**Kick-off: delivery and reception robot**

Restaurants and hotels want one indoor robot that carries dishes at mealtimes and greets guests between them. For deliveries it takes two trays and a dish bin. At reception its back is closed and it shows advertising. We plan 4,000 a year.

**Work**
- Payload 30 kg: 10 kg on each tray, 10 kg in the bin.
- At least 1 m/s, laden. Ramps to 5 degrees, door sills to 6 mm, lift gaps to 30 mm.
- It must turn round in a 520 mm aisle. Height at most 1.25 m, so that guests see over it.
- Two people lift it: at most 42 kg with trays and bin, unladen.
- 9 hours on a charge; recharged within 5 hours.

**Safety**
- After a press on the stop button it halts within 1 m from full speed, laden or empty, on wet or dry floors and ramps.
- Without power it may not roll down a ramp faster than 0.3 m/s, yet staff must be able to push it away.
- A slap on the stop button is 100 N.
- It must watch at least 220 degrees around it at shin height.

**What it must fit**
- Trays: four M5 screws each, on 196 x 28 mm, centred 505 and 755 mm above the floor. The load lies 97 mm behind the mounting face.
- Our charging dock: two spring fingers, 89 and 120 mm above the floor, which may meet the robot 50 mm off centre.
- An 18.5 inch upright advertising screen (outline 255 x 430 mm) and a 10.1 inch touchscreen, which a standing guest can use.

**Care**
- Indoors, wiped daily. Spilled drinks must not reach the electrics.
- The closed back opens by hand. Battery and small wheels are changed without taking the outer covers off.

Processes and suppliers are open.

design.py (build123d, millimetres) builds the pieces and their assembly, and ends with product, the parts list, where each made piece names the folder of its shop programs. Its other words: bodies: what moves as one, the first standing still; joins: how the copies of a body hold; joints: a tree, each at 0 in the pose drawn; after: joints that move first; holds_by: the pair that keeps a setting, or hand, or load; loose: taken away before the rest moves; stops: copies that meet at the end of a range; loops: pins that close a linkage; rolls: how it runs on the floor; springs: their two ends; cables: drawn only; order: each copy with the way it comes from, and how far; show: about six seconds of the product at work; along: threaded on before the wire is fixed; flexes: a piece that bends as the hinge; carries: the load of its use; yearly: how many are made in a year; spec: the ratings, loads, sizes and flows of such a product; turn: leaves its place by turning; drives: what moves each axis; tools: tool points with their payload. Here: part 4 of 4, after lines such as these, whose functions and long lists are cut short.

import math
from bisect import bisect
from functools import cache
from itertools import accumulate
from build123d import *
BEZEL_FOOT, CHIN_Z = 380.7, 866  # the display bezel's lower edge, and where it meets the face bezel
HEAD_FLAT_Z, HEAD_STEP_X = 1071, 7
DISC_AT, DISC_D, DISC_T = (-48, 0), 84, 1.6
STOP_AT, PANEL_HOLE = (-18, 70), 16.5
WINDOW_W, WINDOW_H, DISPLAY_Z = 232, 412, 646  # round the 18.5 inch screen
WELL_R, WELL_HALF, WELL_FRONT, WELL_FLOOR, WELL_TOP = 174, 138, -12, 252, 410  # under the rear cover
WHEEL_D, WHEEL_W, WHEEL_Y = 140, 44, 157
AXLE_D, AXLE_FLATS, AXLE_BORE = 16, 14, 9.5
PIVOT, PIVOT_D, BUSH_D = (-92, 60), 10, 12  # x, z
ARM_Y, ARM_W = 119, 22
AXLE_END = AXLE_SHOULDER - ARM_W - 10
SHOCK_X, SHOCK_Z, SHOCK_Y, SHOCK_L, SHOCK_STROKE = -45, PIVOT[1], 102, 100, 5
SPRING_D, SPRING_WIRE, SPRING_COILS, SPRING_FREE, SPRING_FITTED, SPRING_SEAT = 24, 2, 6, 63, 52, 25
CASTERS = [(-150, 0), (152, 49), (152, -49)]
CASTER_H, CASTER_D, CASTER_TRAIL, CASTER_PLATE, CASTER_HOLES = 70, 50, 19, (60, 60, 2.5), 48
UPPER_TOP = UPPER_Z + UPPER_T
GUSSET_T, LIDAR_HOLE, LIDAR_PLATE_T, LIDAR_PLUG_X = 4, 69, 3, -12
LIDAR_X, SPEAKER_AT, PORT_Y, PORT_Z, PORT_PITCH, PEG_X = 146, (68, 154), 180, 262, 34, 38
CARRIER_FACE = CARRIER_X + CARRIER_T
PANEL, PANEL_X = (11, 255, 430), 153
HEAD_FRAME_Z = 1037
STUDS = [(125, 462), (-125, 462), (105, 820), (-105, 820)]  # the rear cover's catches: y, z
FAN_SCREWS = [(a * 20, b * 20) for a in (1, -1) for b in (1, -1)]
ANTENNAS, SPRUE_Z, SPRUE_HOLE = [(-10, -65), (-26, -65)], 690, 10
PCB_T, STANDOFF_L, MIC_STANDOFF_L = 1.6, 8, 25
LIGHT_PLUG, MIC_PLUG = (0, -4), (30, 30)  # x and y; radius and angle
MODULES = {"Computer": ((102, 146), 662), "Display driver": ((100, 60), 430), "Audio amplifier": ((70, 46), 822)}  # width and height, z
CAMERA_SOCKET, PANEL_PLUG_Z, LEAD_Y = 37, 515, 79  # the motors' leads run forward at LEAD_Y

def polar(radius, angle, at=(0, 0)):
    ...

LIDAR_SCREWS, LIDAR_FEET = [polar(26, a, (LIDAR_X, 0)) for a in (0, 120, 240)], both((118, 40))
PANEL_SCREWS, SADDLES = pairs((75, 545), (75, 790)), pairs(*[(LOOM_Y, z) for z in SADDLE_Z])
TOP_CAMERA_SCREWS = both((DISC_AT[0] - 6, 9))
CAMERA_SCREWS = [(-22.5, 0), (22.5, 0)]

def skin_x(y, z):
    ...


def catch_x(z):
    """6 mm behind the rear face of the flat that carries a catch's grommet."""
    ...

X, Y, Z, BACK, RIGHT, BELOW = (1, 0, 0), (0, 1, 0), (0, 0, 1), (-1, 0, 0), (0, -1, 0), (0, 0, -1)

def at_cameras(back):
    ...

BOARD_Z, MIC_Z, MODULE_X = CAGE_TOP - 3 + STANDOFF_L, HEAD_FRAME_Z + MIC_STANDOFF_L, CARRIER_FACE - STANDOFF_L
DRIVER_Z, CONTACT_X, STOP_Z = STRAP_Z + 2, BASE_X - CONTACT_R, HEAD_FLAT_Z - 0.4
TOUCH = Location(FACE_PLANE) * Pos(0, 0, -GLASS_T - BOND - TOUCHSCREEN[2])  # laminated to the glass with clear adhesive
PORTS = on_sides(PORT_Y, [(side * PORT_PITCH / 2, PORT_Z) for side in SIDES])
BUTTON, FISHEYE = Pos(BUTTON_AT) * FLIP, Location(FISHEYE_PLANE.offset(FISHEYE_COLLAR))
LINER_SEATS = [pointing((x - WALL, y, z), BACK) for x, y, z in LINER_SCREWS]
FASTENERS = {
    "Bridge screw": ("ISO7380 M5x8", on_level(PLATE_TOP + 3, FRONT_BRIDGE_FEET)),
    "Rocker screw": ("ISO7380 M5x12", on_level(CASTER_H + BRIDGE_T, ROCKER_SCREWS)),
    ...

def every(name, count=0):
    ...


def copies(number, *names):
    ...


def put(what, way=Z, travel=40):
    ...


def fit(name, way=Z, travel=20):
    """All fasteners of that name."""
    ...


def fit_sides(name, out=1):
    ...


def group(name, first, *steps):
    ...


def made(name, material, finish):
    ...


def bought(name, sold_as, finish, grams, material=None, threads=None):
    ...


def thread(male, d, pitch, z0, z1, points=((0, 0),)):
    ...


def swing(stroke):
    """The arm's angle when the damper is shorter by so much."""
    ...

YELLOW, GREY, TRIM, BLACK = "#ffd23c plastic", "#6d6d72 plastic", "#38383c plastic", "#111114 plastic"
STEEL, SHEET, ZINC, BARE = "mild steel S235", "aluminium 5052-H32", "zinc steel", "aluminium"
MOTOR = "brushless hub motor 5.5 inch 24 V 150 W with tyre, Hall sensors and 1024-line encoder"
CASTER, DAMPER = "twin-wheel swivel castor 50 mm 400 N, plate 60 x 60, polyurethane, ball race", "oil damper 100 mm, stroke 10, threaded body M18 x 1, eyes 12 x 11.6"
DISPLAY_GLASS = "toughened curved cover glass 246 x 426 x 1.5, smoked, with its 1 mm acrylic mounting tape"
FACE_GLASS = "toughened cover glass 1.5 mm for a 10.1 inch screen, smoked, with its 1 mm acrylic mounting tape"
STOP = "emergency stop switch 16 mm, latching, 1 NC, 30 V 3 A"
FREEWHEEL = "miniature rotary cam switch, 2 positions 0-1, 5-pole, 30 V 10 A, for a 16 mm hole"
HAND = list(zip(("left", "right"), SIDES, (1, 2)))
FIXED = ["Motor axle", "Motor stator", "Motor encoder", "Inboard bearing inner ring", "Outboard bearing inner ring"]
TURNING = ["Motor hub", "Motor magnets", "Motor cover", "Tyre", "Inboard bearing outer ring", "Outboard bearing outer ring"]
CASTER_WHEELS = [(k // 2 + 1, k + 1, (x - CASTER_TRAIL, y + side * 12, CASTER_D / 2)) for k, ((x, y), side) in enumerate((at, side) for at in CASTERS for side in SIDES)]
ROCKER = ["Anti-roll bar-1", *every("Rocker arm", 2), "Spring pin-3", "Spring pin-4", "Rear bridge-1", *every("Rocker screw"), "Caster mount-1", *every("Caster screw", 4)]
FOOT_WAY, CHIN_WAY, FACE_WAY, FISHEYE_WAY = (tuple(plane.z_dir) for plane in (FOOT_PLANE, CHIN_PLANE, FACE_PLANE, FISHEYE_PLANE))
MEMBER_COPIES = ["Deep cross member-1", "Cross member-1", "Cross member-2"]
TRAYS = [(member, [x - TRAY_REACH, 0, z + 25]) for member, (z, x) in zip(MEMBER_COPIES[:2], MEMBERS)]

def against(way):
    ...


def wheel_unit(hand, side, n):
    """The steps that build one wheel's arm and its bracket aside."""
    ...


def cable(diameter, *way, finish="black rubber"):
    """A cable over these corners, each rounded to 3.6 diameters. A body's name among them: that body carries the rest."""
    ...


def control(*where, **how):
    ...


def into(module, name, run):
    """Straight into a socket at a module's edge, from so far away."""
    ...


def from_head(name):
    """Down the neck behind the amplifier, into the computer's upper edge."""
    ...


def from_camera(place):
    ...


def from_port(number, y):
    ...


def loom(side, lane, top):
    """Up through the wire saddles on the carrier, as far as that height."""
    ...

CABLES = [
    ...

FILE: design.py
    cable(3, *control("computer", 212), (22, -44, 236), (84, -10, 460), *into("Computer", "controller", 40)),
    cable(4, *from_camera(at_cameras(0)[0]), (122, -26, 100), (116, -26, 150), (44, -26, 150), (44, -26, 270), (90, -30, 470), *into("Computer", "lower camera", 55)),
    cable(4, *[(LIDAR_X + LIDAR_PLUG_X, 0, UPPER_TOP + z) for z in (-4, 25)], (116, -30, 320), *loom(-1, 2, 620), *into("Computer", "lidar", 22)),
    cable(4, *from_port(3, 146), (2, -128, 290), (60, -86, 310), *loom(-1, 0, 620), *into("Computer", "service", 28)),
    cable(4, *into("Computer", "display", 30)[::-1], *into("Display driver", "video", 30)),
    cable(1.5, *into("Display driver", "panel", 56)[::-1], (PANEL_X + 4, 0, PANEL_PLUG_Z), finish="grey rubber"),
    cable(3, *into("Computer", "sound", 14)[::-1], *into("Audio amplifier", "sound", 29)),
    cable(2, (102, 24.5, MODULES["Computer"][1]), (102, 60, MODULES["Computer"][1]), *into("Computer", "fan", 10)),
    *[cable(3, (62, side * 137, 218), (62, side * 116, 218), (62, side * 116, 270), (76, side * 82, 340), *loom(side, 1, 775),
            *into("Audio amplifier", f"{hand} speaker", 40)) for hand, side, _ in HAND],
    cable(4, *from_camera(at_cameras(0)[1]), *from_head("upper camera")),
    cable(4, *[(TOUCH * Pos(-38, -12, -run)).position for run in (-0.5, 45)], *from_head("touchscreen")),
    cable(3, (DISC_AT[0] + 11, 0, HEAD_FRAME_Z + 9), (62, 0, HEAD_FRAME_Z + 9), (66, 0, 1010), *from_head("positioning camera")),
    cable(3, *[(FISHEYE * Pos(0, 0, z)).position for z in (-27.5, -41)], (55, 0, HEAD_FRAME_Z - 12), *from_head("fisheye camera")),
    cable(3, *[(*polar(MIC_PLUG[0] + run, MIC_PLUG[1], DISC_AT), MIC_Z + PCB_T + 2) for run in (1, 22)], (62, 25, 1060), (66, 25, 1010), *from_head("microphones")),
    *[cable(1.2, (x, y + 15, HEAD_FLAT_Z - 4.1), (x, y + 24 + 5 * k, HEAD_FLAT_Z - 5), (62, -32 + 7 * k, 1060), (66, -30 + 5 * k, 1010), *from_head(f"antenna {k + 1}"), finish="grey rubber")
      for k, (x, y) in enumerate(ANTENNAS)],
]

product = {
    "name": "Delivery and reception robot",
    "yearly": 4000,
    "pieces": {name: entry for entries in [
        *[made(name, "ABS", YELLOW) for name in ("Front shell", "Collar", "Head cover", "Rear cover", "Hatch", "Deck", "Body floor")],
        *[made(name, "ABS", GREY) for name in ("Front skirt", "Rear skirt")],
        *[made(name, "ABS", TRIM) for name in ("Inner shell", "Bin well")],
        *[made(name, "PC-ABS", BLACK) for name in ("Display bezel", "Face bezel")],
        *[made(name, "PC", "#38b6ff plastic") for name in ("Left light guide", "Right light guide")],
        made("Sensor disc", "PC", BLACK), made("Camera window", "acrylic", BLACK),  # the windows pass infrared
        *[made(name, STEEL, ZINC) for name in ("Base plate", "Upper deck", "Rear bridge", "Front bridge", "Pivot bracket", "Battery strap", "Battery door",
                                               "Cage", "Damper block", "Rocker arm", "Gusset")],
        *[made(name, SHEET, BARE) for name in ("Screen carrier", "Deep cross member", "Cross member", "Head frame", "Port bracket",
                                               "Foot camera bracket", "Chin camera bracket", "Lidar plate")],
        *[made(name, "aluminium 6063-T6", BARE) for name in ("Left upright", "Right upright")],
        made("Swing arm", "aluminium A380", BARE), made("Spring", "spring steel", "blackened steel"),
        made("Anti-roll bar", "alloy steel 42CrMo4", "blackened steel"), made("Microphone boot", "rubber EPDM", "black rubber"),
        made("Post", "free-cutting steel 11SMnPb30", ZINC),
        made("Dock contact", "brass C260", "nickel"), *[made(name, "foam", "black foam") for name in ("Lower pad", "Upper pad")],
        *[made(name, "FR4", "green") for name in ("Power board", "Controller board", "Brake board", "Light board", "Microphone board")],
        bought("Motor axle", MOTOR, "steel", 150, "steel C45", thread(True, AXLE_D, 1.5, AXLE_END, AXLE_END + 12)),
        bought("Motor stator", MOTOR, "copper", 1050), bought("Motor encoder", MOTOR, "green plastic", 12),
        bought("Motor hub", MOTOR, "black paint", 520), bought("Motor magnets", MOTOR, "nickel", 150),
        bought("Motor cover", MOTOR, "black paint", 125, "aluminium A380"), bought("Tyre", MOTOR, "#2a2a2c rubber", 245, "rubber"),
        bought("Inboard bearing inner ring", MOTOR, "steel", 12), bought("Inboard bearing outer ring", MOTOR, "steel", 25),
        bought("Outboard bearing inner ring", MOTOR, "steel", 9), bought("Outboard bearing outer ring", MOTOR, "steel", 21),
        bought("Axle nut", "thin hexagon lock nut M16 x 1.5", ZINC, 18, STEEL, thread(False, AXLE_D, 1.5, 0, 8)),
        bought("Bush", "flanged plain bush 10 x 12 x 7, flange 18, plastic", "dark grey plastic", 0.6, "PA6"),
        bought("Spring pin", "slotted spring pin ISO 8752 4 x 20, heavy duty, 11.24 kN", "blackened steel", 1.172, "spring steel"),
        bought("Damper rod", DAMPER, "chrome", 35), bought("Damper bumper", DAMPER, "black rubber", 2, "rubber"),
        bought("Damper tube", DAMPER, "black paint", 40, None, thread(True, 18, 1, 56, 88)),
        bought("Preload nut", "knurled ring nut M18 x 1", BARE, 4, "aluminium 6061-T6", thread(False, 18, 1, 0, 5)),
        *[bought(f"{end} damper screw", "shoulder screw 6 x 12, M5, ISO 7379, 12.9, with locking patch", "blackened steel", 6, "alloy steel 42CrMo4",
                 thread(True, 5, 0.8, 0, -9.5)) for end in ("Lower", "Upper")],
        bought("Caster mount", CASTER, ZINC, 115, STEEL),
        bought("Caster fork", CASTER, BLACK, 45), bought("Caster wheel", CASTER, "#2a2a2c plastic", 27, "TPU"),
        bought("Battery", "lithium-ion battery pack 25.2 V 25.6 Ah with protection board and thermistor", "#20304a plastic", 4500),
        bought("Battery connector", "floating blind-mate battery connector, 2 poles, 30 V 30 A, snap-in for a 2 mm panel", BLACK, 9, "PA6"),
        bought("Motor driver", "two-channel brushless servo driver 24 V, 2 x 15 A rated, 30 A peak, CAN, quick-stop input", "black paint", 430),
        bought("Depth camera", "stereo depth camera, USB 5 V 2 W", "dark grey paint", 75, None, thread(False, 3, 0.5, 0, 6, CAMERA_SCREWS)),
        bought("Lidar", "360 degree lidar 5 V 2 W, 25 m", BLACK, 190, None, thread(False, 3, 0.5, 0, -7, [(x - LIDAR_X, y) for x, y in LIDAR_SCREWS])),
        bought("Speaker", "boxed speaker 4 ohm 10 W", BLACK, 110, None, thread(False, 3, 0.5, 0, 7, [(-20, 0), (20, 0)])),
        bought("Display panel", "LCD panel 18.5 inch 12 V 14 W", BLACK, 1400, None, thread(False, 4, 0.7, 0, 7, [(y, z - DISPLAY_Z) for y, z in PANEL_SCREWS])),
        bought("Touchscreen", "touchscreen module 10.1 inch 16:10, 228.6 x 143 x 5, 5 V 3 W", BLACK, 260),
        bought("Display glass", DISPLAY_GLASS, BLACK, 410, "glass"), bought("Display tape", DISPLAY_GLASS, BLACK, 7),
        bought("Face glass", FACE_GLASS, BLACK, 150, "glass"), bought("Face tape", FACE_GLASS, BLACK, 8),
        bought("Computer", "single-board computer 12 V 15 W with Wi-Fi", "green plastic", 150), bought("Fan", "axial fan 12 V 1 W, 50 mm", BLACK, 20),
        bought("Heat sink", "heat sink 62 x 62 x 13 with thermal adhesive", BARE, 65, "aluminium 6063-T6", thread(False, 3, 0.5, 13, 0, FAN_SCREWS)),
        bought("Display driver", "LCD driver module 12 V, HDMI to LVDS", "green plastic", 45),
        bought("Audio amplifier", "class D amplifier module 12 V 2 x 10 W", "green plastic", 25),
        bought("Positioning camera", "infrared camera module, USB 5 V 1 W", BLACK, 25, None, thread(False, 3, 0.5, 0, 6, [(x - DISC_AT[0], y) for x, y in TOP_CAMERA_SCREWS])),
        bought("Fisheye camera", "flush-mount fisheye camera 180 degrees, M16 x 1, IP67, USB 5 V 1 W", BLACK, 22, None, thread(True, 16, 1, 0, -13)),
        bought("Fisheye seal", "flat sealing ring 16 x 22 x 1.5, silicone", "black rubber", 0.3, "silicone"),
        bought("Inner shell washer", "thick washer DIN7349 M5, 15 x 2, zinc steel", ZINC, 2.4, STEEL),
        bought("Antenna", "self-adhesive flexible antenna 2.4 and 5 GHz", BLACK, 1),
        bought("Stop switch", STOP, BLACK, 14, None, thread(True, 16, 1, 0, -10)), bought("Stop button", STOP, "#d5201e plastic", 6),
        *[bought(name, sold_as, "stainless steel", 18, None, thread(True, 16, 1, 0, -12)) for name, sold_as in (
            ("Power button", "panel push button 16 mm 30 V 1 A"), ("Key switch", "key switch 16 mm 30 V 5 A"),
            ("Charge socket", "panel charging socket 16 mm, 2 poles, 30 V 10 A"), ("Service socket", "panel USB socket 16 mm"))],
        bought("Freewheel switch", FREEWHEEL, BLACK, 45, None, thread(True, 16, 1, -2, 7)), bought("Freewheel knob", FREEWHEEL, BLACK, 3),
        bought("Panel nut", "panel nut M16 x 1", "nickel", 3, "brass C360", thread(False, 16, 1, 0, 3)),
        *[bought(name, f"hexagon standoff M4 x 20, {kind}", "nickel", 6, "brass C360",
                 thread(False, 4, 0.7, 0, 9) + thread(True, d, pitch, PANEL_X - CARRIER_FACE, PANEL_X - CARRIER_FACE + reach))
          for name, kind, d, pitch, reach in (("Panel spacer", "male and female", 4, 0.7, 6), ("Face spacer", "with a thread-forming shank 4.2 x 10", 4.2, -1.4, 10))],
        bought("Ring terminal", "crimp lug for an M4 stud and 1.5 mm2 wire", "tin", 1, "copper"),
        bought("Grommet", "catch grommet for a 12 mm hole, 2 mm panel", "black rubber", 1, "rubber"),
        bought("Cable grommet", "open cable grommet for an 18 mm hole, 5 mm panel", "black rubber", 2, "rubber"),
        bought("Wire saddle", "push-mount wire saddle 10 x 22 for a 4.8 mm hole, 3 mm panel", "white plastic", 1, "PA6"),
        bought("Ball stud", "ball stud 9 x 44 with a thread-forming shank 4.2 x 10", ZINC, 13, STEEL, thread(True, 4.2, -1.4, 0, -10)),
        {name: {"bought": size} for name, (size, _) in FASTENERS.items()},
    ] for name, entry in entries.items()},
    "bodies": {
        "frame": ["Base plate-1"],
        **{name: parts for hand, _, n in HAND for name, parts in (
            (f"{hand} arm", [*copies(n, "Swing arm", "Axle nut", "Lower damper screw", "Spring pin", *FIXED), *ROCKER * (hand == "left")]),
            (f"{hand} wheel", copies(n, *TURNING)), (f"{hand} damper tube", copies(n, "Damper tube", "Preload nut")),
            (f"{hand} damper rod", copies(n, "Damper rod", "Damper bumper")))},
        **{f"caster fork {n}": [f"Caster fork-{n}"] for n in (1, 2, 3)},
        **{f"caster wheel {n}": [f"Caster wheel-{n}"] for _, n, _ in CASTER_WHEELS},
        "stop button": ["Stop button-1"],
        "freewheel knob": ["Freewheel knob-1"],
        "rear cover": ["Rear cover-1", *every("Ball stud", 4)],
        **{f"{hand} hatch": [f"Hatch-{n}"] for hand, _, n in HAND},
    },
    "joins": [
        *[[bush, f"Pivot bracket-{k // 2 + 1}", "press"] for k, bush in enumerate(every("Bush", 4))],
        *[[nut, f"Pivot bracket-{k % 2 + 1}", "press"] for k, nut in enumerate(every("Pivot nut"))],
        *[[pin, part, "press"] for pin, arm in zip(every("Spring pin", 4), every("Swing arm", 2) + every("Rocker arm", 2)) for part in (arm, "Anti-roll bar-1")],
        *[[part, sheet, "press"] for name, sheet in (
            ("Board standoff", "Cage-1"), ("Module standoff", "Screen carrier-1"), ("Microphone standoff", "Head frame-1"),
            ("Brake board standoff", "Battery strap-1"), ("Pivot dowel", "Base plate-1"), ("Caster nut", "Front bridge-1"),
            ("Driver nut", "Battery strap-1"), ("Foot bracket nut", "Front bridge-1"), ("Chin bracket nut", "Screen carrier-1")) for part in every(name)],
        *[[part, MEMBER_COPIES[k // 4], "press"] for name in ("Clinch nut", "Tray mount") for k, part in enumerate(every(name))],
        *[[*copies(n, "Contact stud", "Dock contact"), "press"] for n in (1, 2)],  # the flush heads of studs and standoffs, clinched into their sheets, are not drawn
        ["Battery connector-1", "Battery strap-1", "snap"],
        *[[boot, "Microphone board-1", "glue"] for boot in every("Microphone boot", 6)],
        *[[grommet, "Inner shell-1", "snap"] for grommet in every("Grommet", 4)],
        *[[grommet, f"Port bracket-{k % 2 + 1}", "snap"] for k, grommet in enumerate(every("Grommet", 8)[4:])],
        *[[grommet, "Upper deck-1", "snap"] for grommet in every("Cable grommet", 2)],
        *[[saddle, "Screen carrier-1", "snap"] for saddle in every("Wire saddle", 4)],
        *[[a, b, "glue"] for a, b in (
            ("Left light guide-1", "Deck-1"), ("Right light guide-1", "Deck-1"), ("Camera window-1", "Front skirt-1"), ("Camera window-2", "Face bezel-1"),
            ("Display tape-1", "Display bezel-1"), ("Face tape-1", "Face bezel-1"), ("Touchscreen-1", "Face glass-1"), ("Sensor disc-1", "Head cover-1"),
            ("Heat sink-1", "Computer-1"), ("Antenna-1", "Head cover-1"), ("Antenna-2", "Head cover-1"), ("Lower pad-1", "Battery door-1"), ("Upper pad-1", "Battery strap-1"))],
    ],
    "joints": [
        # The left arm swings the bar, and the rear caster and the right arm with it; against the left one, the right arm swings by twisting the bar
        {"name": "left suspension", "type": "hinge", "on": "frame", "moves": "left arm", "at": [PIVOT[0], ARM_Y, PIVOT[1]], "axis": RIGHT,
         "range": [swing(-SHOCK_STROKE), swing(SHOCK_STROKE)], "holds_by": "load"},  # it is the floor that holds the arms against their springs
        {"name": "right suspension", "type": "hinge", "on": "left arm", "moves": "right arm", "at": [PIVOT[0], -ARM_Y, PIVOT[1]], "axis": RIGHT,
         "range": [swing(-SHOCK_STROKE), swing(SHOCK_STROKE)], "after": {"left suspension": 0}, "holds_by": "load", "flexes": "Anti-roll bar-1"},
        *[joint for hand, side, n in HAND for joint in (
            {"name": f"{hand} wheel", "type": "hinge", "on": f"{hand} arm", "moves": f"{hand} wheel", "at": [0, side * WHEEL_Y, WHEEL_D / 2], "axis": Y},
            {"name": f"{hand} damper eye", "type": "hinge", "on": "frame", "moves": f"{hand} damper tube", "at": [SHOCK_X, side * SHOCK_Y, SHOCK_Z + SHOCK_L], "axis": Y},
            {"name": f"{hand} damper", "type": "slide", "on": f"{hand} damper tube", "moves": f"{hand} damper rod", "at": [SHOCK_X, side * SHOCK_Y, SHOCK_Z + 50], "axis": Z,
             "range": [-SHOCK_STROKE, SHOCK_STROKE]})],
        *[{"name": f"caster swivel {k + 1}", "type": "hinge", "on": "frame" if k else "left arm", "moves": f"caster fork {k + 1}", "at": [x, y, CASTER_H - 10], "axis": Z}
          for k, (x, y) in enumerate(CASTERS)],
        *[{"name": f"caster wheel {n}", "type": "hinge", "on": f"caster fork {fork}", "moves": f"caster wheel {n}", "at": at, "axis": Y} for fork, n, at in CASTER_WHEELS],
        {"name": "stop button", "type": "slide", "on": "frame", "moves": "stop button", "at": [*STOP_AT, STOP_Z], "axis": BELOW, "range": [0, 4],
         "holds_by": ["Stop switch-1", "Stop button-1"]},
        {"name": "freewheel", "type": "hinge", "on": "frame", "moves": "freewheel knob", "at": PORTS[1].position, "axis": RIGHT, "range": [0, 90],
         "holds_by": ["Freewheel switch-1", "Freewheel knob-1"]},
        {"name": "rear cover", "type": "slide", "on": "frame", "moves": "rear cover", "at": [catch_x(STUDS[0][1]), *STUDS[0]], "axis": BACK, "range": [0, 300],
         "loose": True, "holds_by": ["Ball stud-1", "Grommet-1"]},
        *[{"name": f"{hand} hatch", "type": "slide", "on": "frame", "moves": f"{hand} hatch", "at": [PEG_X, side * PORT_Y, PORT_Z], "axis": [0, side, 0], "range": [0, 60],
           "loose": True, "holds_by": [f"Hatch-{n}", f"Grommet-{4 + n}"]} for hand, side, n in HAND],
    ],
    "loops": [{"between": [f"{hand} damper rod", f"{hand} arm"], "at": [SHOCK_X, side * SHOCK_Y, SHOCK_Z], "axis": Y} for hand, side, _ in HAND],
    "stops": [{"joint": f"{hand} suspension", "at": swing(way * SHOCK_STROKE), "between": copies(n, part, "Damper tube")}
              for hand, _, n in HAND for way, part in ((1, "Damper bumper"), (-1, "Damper rod"))],
    "springs": [{"copy": f"Spring-{n}", "from": [f"{hand} damper rod", [SHOCK_X, side * SHOCK_Y, SHOCK_Z + SPRING_SEAT]],
                 "to": [f"{hand} damper tube", [SHOCK_X, side * SHOCK_Y, SHOCK_Z + SPRING_SEAT + SPRING_FITTED]]} for hand, side, n in HAND],
    "rolls": {"along": X, "wheels": [*[[f"{hand} wheel", f"Tyre-{n}"] for hand, _, n in HAND], *[[f"caster wheel {n}", f"Caster wheel-{n}"] for _, n, _ in CASTER_WHEELS]]},
    "drives": [{"joint": f"{hand} wheel", "by": copies(n, "Motor stator", "Motor magnets"), "rated": 4.5, "peak": 13, "speed": 859} for hand, _, n in HAND],
    # The bin and the two trays are off while the rear cover is on; their loads are put on the pieces that take them
    "tools": [{"on": "Bin well-1", "at": [-90, 0, WELL_FLOOR], "payload_kg": 10},
              *[{"on": member, "at": at, "payload_kg": 10} for member, at in TRAYS]],
    "carries": [{"on": [part], "newtons": 98} for part in ("Bin well-1", *MEMBER_COPIES[:2])],
    "cables": CABLES,
    "order": [
        {"put": ["Base plate-1"]}, fit("Pivot dowel"),
        group("front bridge", "Front bridge-1", fit("Caster nut", Z, 10), fit("Foot bracket nut", BELOW, 10)), put("@front bridge"), fit("Bridge screw"),
        group("strap", "Battery strap-1", fit("Driver nut", BELOW, 10), fit("Brake board standoff", BACK), put(["Upper pad-1", "Battery connector-1"], BELOW, 120)),
        put("@strap", Z, 120), fit("Strap screw"), put("Motor driver-1"), fit("Driver screw"),
        group("cage", "Cage-1", fit("Board standoff", BELOW), *[put(f"Damper block-{n}", (0, side, 0), 20) for _, side, n in HAND], *fit_sides("Block screw", -1),
              put(["Power board-1", "Controller board-1"]), fit("Board screw")),
        *[step for entry in HAND for step in wheel_unit(*entry)],
        group("axle", "Anti-roll bar-1", *[put(f"Rocker arm-{n}", (0, side, 0), 120) for _, side, n in HAND], *[put(f"@{hand} unit", (0, side, 0), 50) for hand, side, _ in HAND],
              put(every("Spring pin", 4), Z, 30), put("Rear bridge-1"), fit("Rocker screw")),
        put("@axle", Z, 220), fit("Pivot screw", BELOW),
        *[put([*copies(n, "Caster mount", "Caster fork"), f"Caster wheel-{2 * n - 1}", f"Caster wheel-{2 * n}"], BELOW, 80) for n in (1, 2, 3)], fit("Caster screw", BELOW, 70),
        put("Brake board-1", X, 20), fit("Brake board screw", X),
        {"put": ["@cage"], "path": [[90, 0, 0], [0, 0, 160]]}, fit("Cage screw"), *[put(f"Upper damper screw-{n}", (0, side, 0), 30) for _, side, n in HAND],
        put(every("Post", 4)), fit("Lower post screw", BELOW),
        group("foot camera", "Foot camera bracket-1", put("Depth camera-1", FOOT_WAY), put(every("Depth camera screw")[:2], against(FOOT_WAY), 10)),
        put("@foot camera", Z, 90), fit("Foot bracket screw"),
        group("door", "Battery door-1", put("Lower pad-1")), put("Battery-1", BELOW, 140), put("@door", BELOW), fit("Door screw", BELOW),
        group("front skirt", "Front skirt-1", put("Camera window-1", X, 20)), put("@front skirt", X, 260),
        group("contacts 1", "Dock contact-1", put("Contact stud-1", BACK, 20)), group("contacts 2", "Dock contact-2", put("Contact stud-2", BACK, 20)),
        group("rear skirt", "Rear skirt-1", put("@contacts 1", BACK, 30), put("@contacts 2", BACK, 30), fit("Contact nut", X),
              put(every("Ring terminal", 2), X, 20), fit("Terminal nut", X)),
        put("@rear skirt", BACK, 260), fit("Skirt screw", BELOW),
        group("deck", "Deck-1", put(every("Light board", 2), BELOW, 60), fit("Light screw", BELOW), put(["Left light guide-1", "Right light guide-1"], BELOW, 40)),
        put("@deck", Z, 110),
        group("floor", "Body floor-1", put("Power button-1", BELOW, 30), put("Panel nut-6", Z, 30)),
        group("upper deck", "Upper deck-1", put(every("Cable grommet", 2)), put(every("Speaker", 2), BELOW), fit("Speaker screw"),
              put("@floor", BELOW, 80), fit("Floor screw")),
        put("@upper deck", Z, 90), fit("Upper post screw"), fit("Deck screw"),
        group("lidar", "Lidar plate-1", put("Lidar-1", BELOW), fit("Lidar screw")), put("@lidar", Z, 85), fit("Lidar plate screw"),
        group("left ports", "Port bracket-1", put(["Key switch-1", "Charge socket-1"], Y, 30), put(["Panel nut-1", "Panel nut-3"], RIGHT, 30), put(["Grommet-5", "Grommet-7"], Y, 20)),
        group("right ports", "Port bracket-2", put(["Service socket-1", "Grommet-6", "Grommet-8"], RIGHT, 30), put("Panel nut-4", Y, 30),
              put(["Freewheel switch-1", "Freewheel knob-1"], Y, 30), put("Panel nut-2", RIGHT, 30)),
        put("@left ports"), put("@right ports"), fit("Port bracket screw"),
        *[group(f"member {k + 1}", member, put([part for name in ("Clinch nut", "Tray mount") for part in every(name)[4 * k:4 * k + 4]], X, 20))
          for k, member in enumerate(MEMBER_COPIES)],
        group("carrier", "Screen carrier-1", fit("Module standoff", X), fit("Chin bracket nut", BACK, 10), put(every("Wire saddle", 4), BACK, 20),
              put([f"{name}-1" for name in MODULES], BACK), fit("Module screw", BACK), put("Heat sink-1", BACK), put("Fan-1", BACK), fit("Fan screw", BACK)),
        put(every("Gusset", 2)), fit("Gusset screw"), put(["Left upright-1", "Right upright-1"], Z, 120), *[put(f"@member {n}", BACK, 110) for n in (1, 2, 3)], *fit_sides("Column screw"),
        put("@carrier", X, 60), fit("Carrier screw", X),
        group("head frame", "Head frame-1", fit("Microphone standoff", BELOW, 30), put("Positioning camera-1"), fit("Top camera screw", BELOW),
              put("Microphone board-1"), fit("Microphone screw"), put(every("Microphone boot", 6), Z, 15)),
        put("@head frame", Z, 90), *fit_sides("Head frame screw"),
        {"put": ["Collar-1"], "path": [[0, 0, 45], [-240, 0, 0]]}, put("Front shell-1", X, 240), fit("Collar screw"), fit("Shell screw", BACK),
        group("panel", "Display panel-1", put(every("Panel spacer", 4), BACK, 20)), put("@panel", X, 100), fit("Panel screw", BACK),
        group("chin camera", "Chin camera bracket-1", put("Depth camera-2", CHIN_WAY), put(every("Depth camera screw")[2:], against(CHIN_WAY), 10)),
        put("@chin camera", X, 80), fit("Chin bracket screw", X),
        group("head cover", "Head cover-1", put("Sensor disc-1"), put(["Stop switch-1", "Stop button-1"]), put(["Panel nut-5", *every("Antenna", 2)], BELOW, 60)),
        put("@head cover", Z, 170), fit("Head screw", BELOW),
        group("display bezel", "Display bezel-1", put(["Display glass-1", "Display tape-1"], X, 30)),
        {"put": ["@display bezel"], "turn": {"at": [skin_x(0, BEZEL_FOOT), 0, BEZEL_FOOT], "axis": Y, "angle": 3}, "path": [[0, 0, 6], [100, 0, 0]]},  # its lower tongue goes in first
        group("touchscreen", ["Face glass-1", "Face tape-1"], put("Touchscreen-1", against(FACE_WAY), 20)),
        group("face", "Face bezel-1", put("@touchscreen", FACE_WAY, 30), put("Camera window-2", X, 60),
              put(every("Face spacer", 4), BACK, 30)),
        put("@face", X, 200), fit("Bezel screw", BACK), fit("Face screw", BACK),
        {"put": ["Bin well-1"], "path": [[0, 0, 90], [-350, 0, 0]]}, *[{"put": every(name), "path": [[0, 0, 150], [-350, 0, 0]]} for name in ("Well washer", "Well screw")],
        group("fisheye", "Fisheye camera-1", put("Fisheye seal-1", against(FISHEYE_WAY), 35)),
        group("inner shell", "Inner shell-1", put(every("Grommet", 4), BACK, 20), put("@fisheye", FISHEYE_WAY, 40), put("Panel nut-7", against(FISHEYE_WAY), 30)),
        put("@inner shell", BACK, 260), put(every("Inner shell washer", len(LINER_SEATS)), BACK, 20), fit("Inner shell screw", BACK),
        *[put(f"Hatch-{n}", (0, side, 0), 50) for _, side, n in HAND],
        group("rear cover", "Rear cover-1", put(every("Ball stud", 4), X, 30)), put("@rear cover", BACK, 320),
    ],
    "show": [
        {"light": True, "seconds": 0.4},
        {"move": {"roll": 300}, "seconds": 1},
        {"move": {"roll": 400, "left suspension": 0, "right suspension": 4}, "seconds": 0.4},
        {"move": {"roll": 500, "left suspension": 0, "right suspension": 0}, "seconds": 0.4},
        {"move": {"roll": 800}, "seconds": 1},
        {"move": {"roll": 740, **{f"caster swivel {n}": 180 for n in (1, 2, 3)}}, "seconds": 0.7},
        {"move": {"roll": 0}, "seconds": 1.8},
        {"move": {"stop button": 4}, "seconds": 0.3},
    ],
    "spec": {"size": [450, 435, 1120], "grams": 38000, "volts": 25.2, "watts": 70, "run_hours": 9,
             "loads": [{"on": member, "newtons": 98, "way": BELOW, "at": at} for member, at in TRAYS]},
}
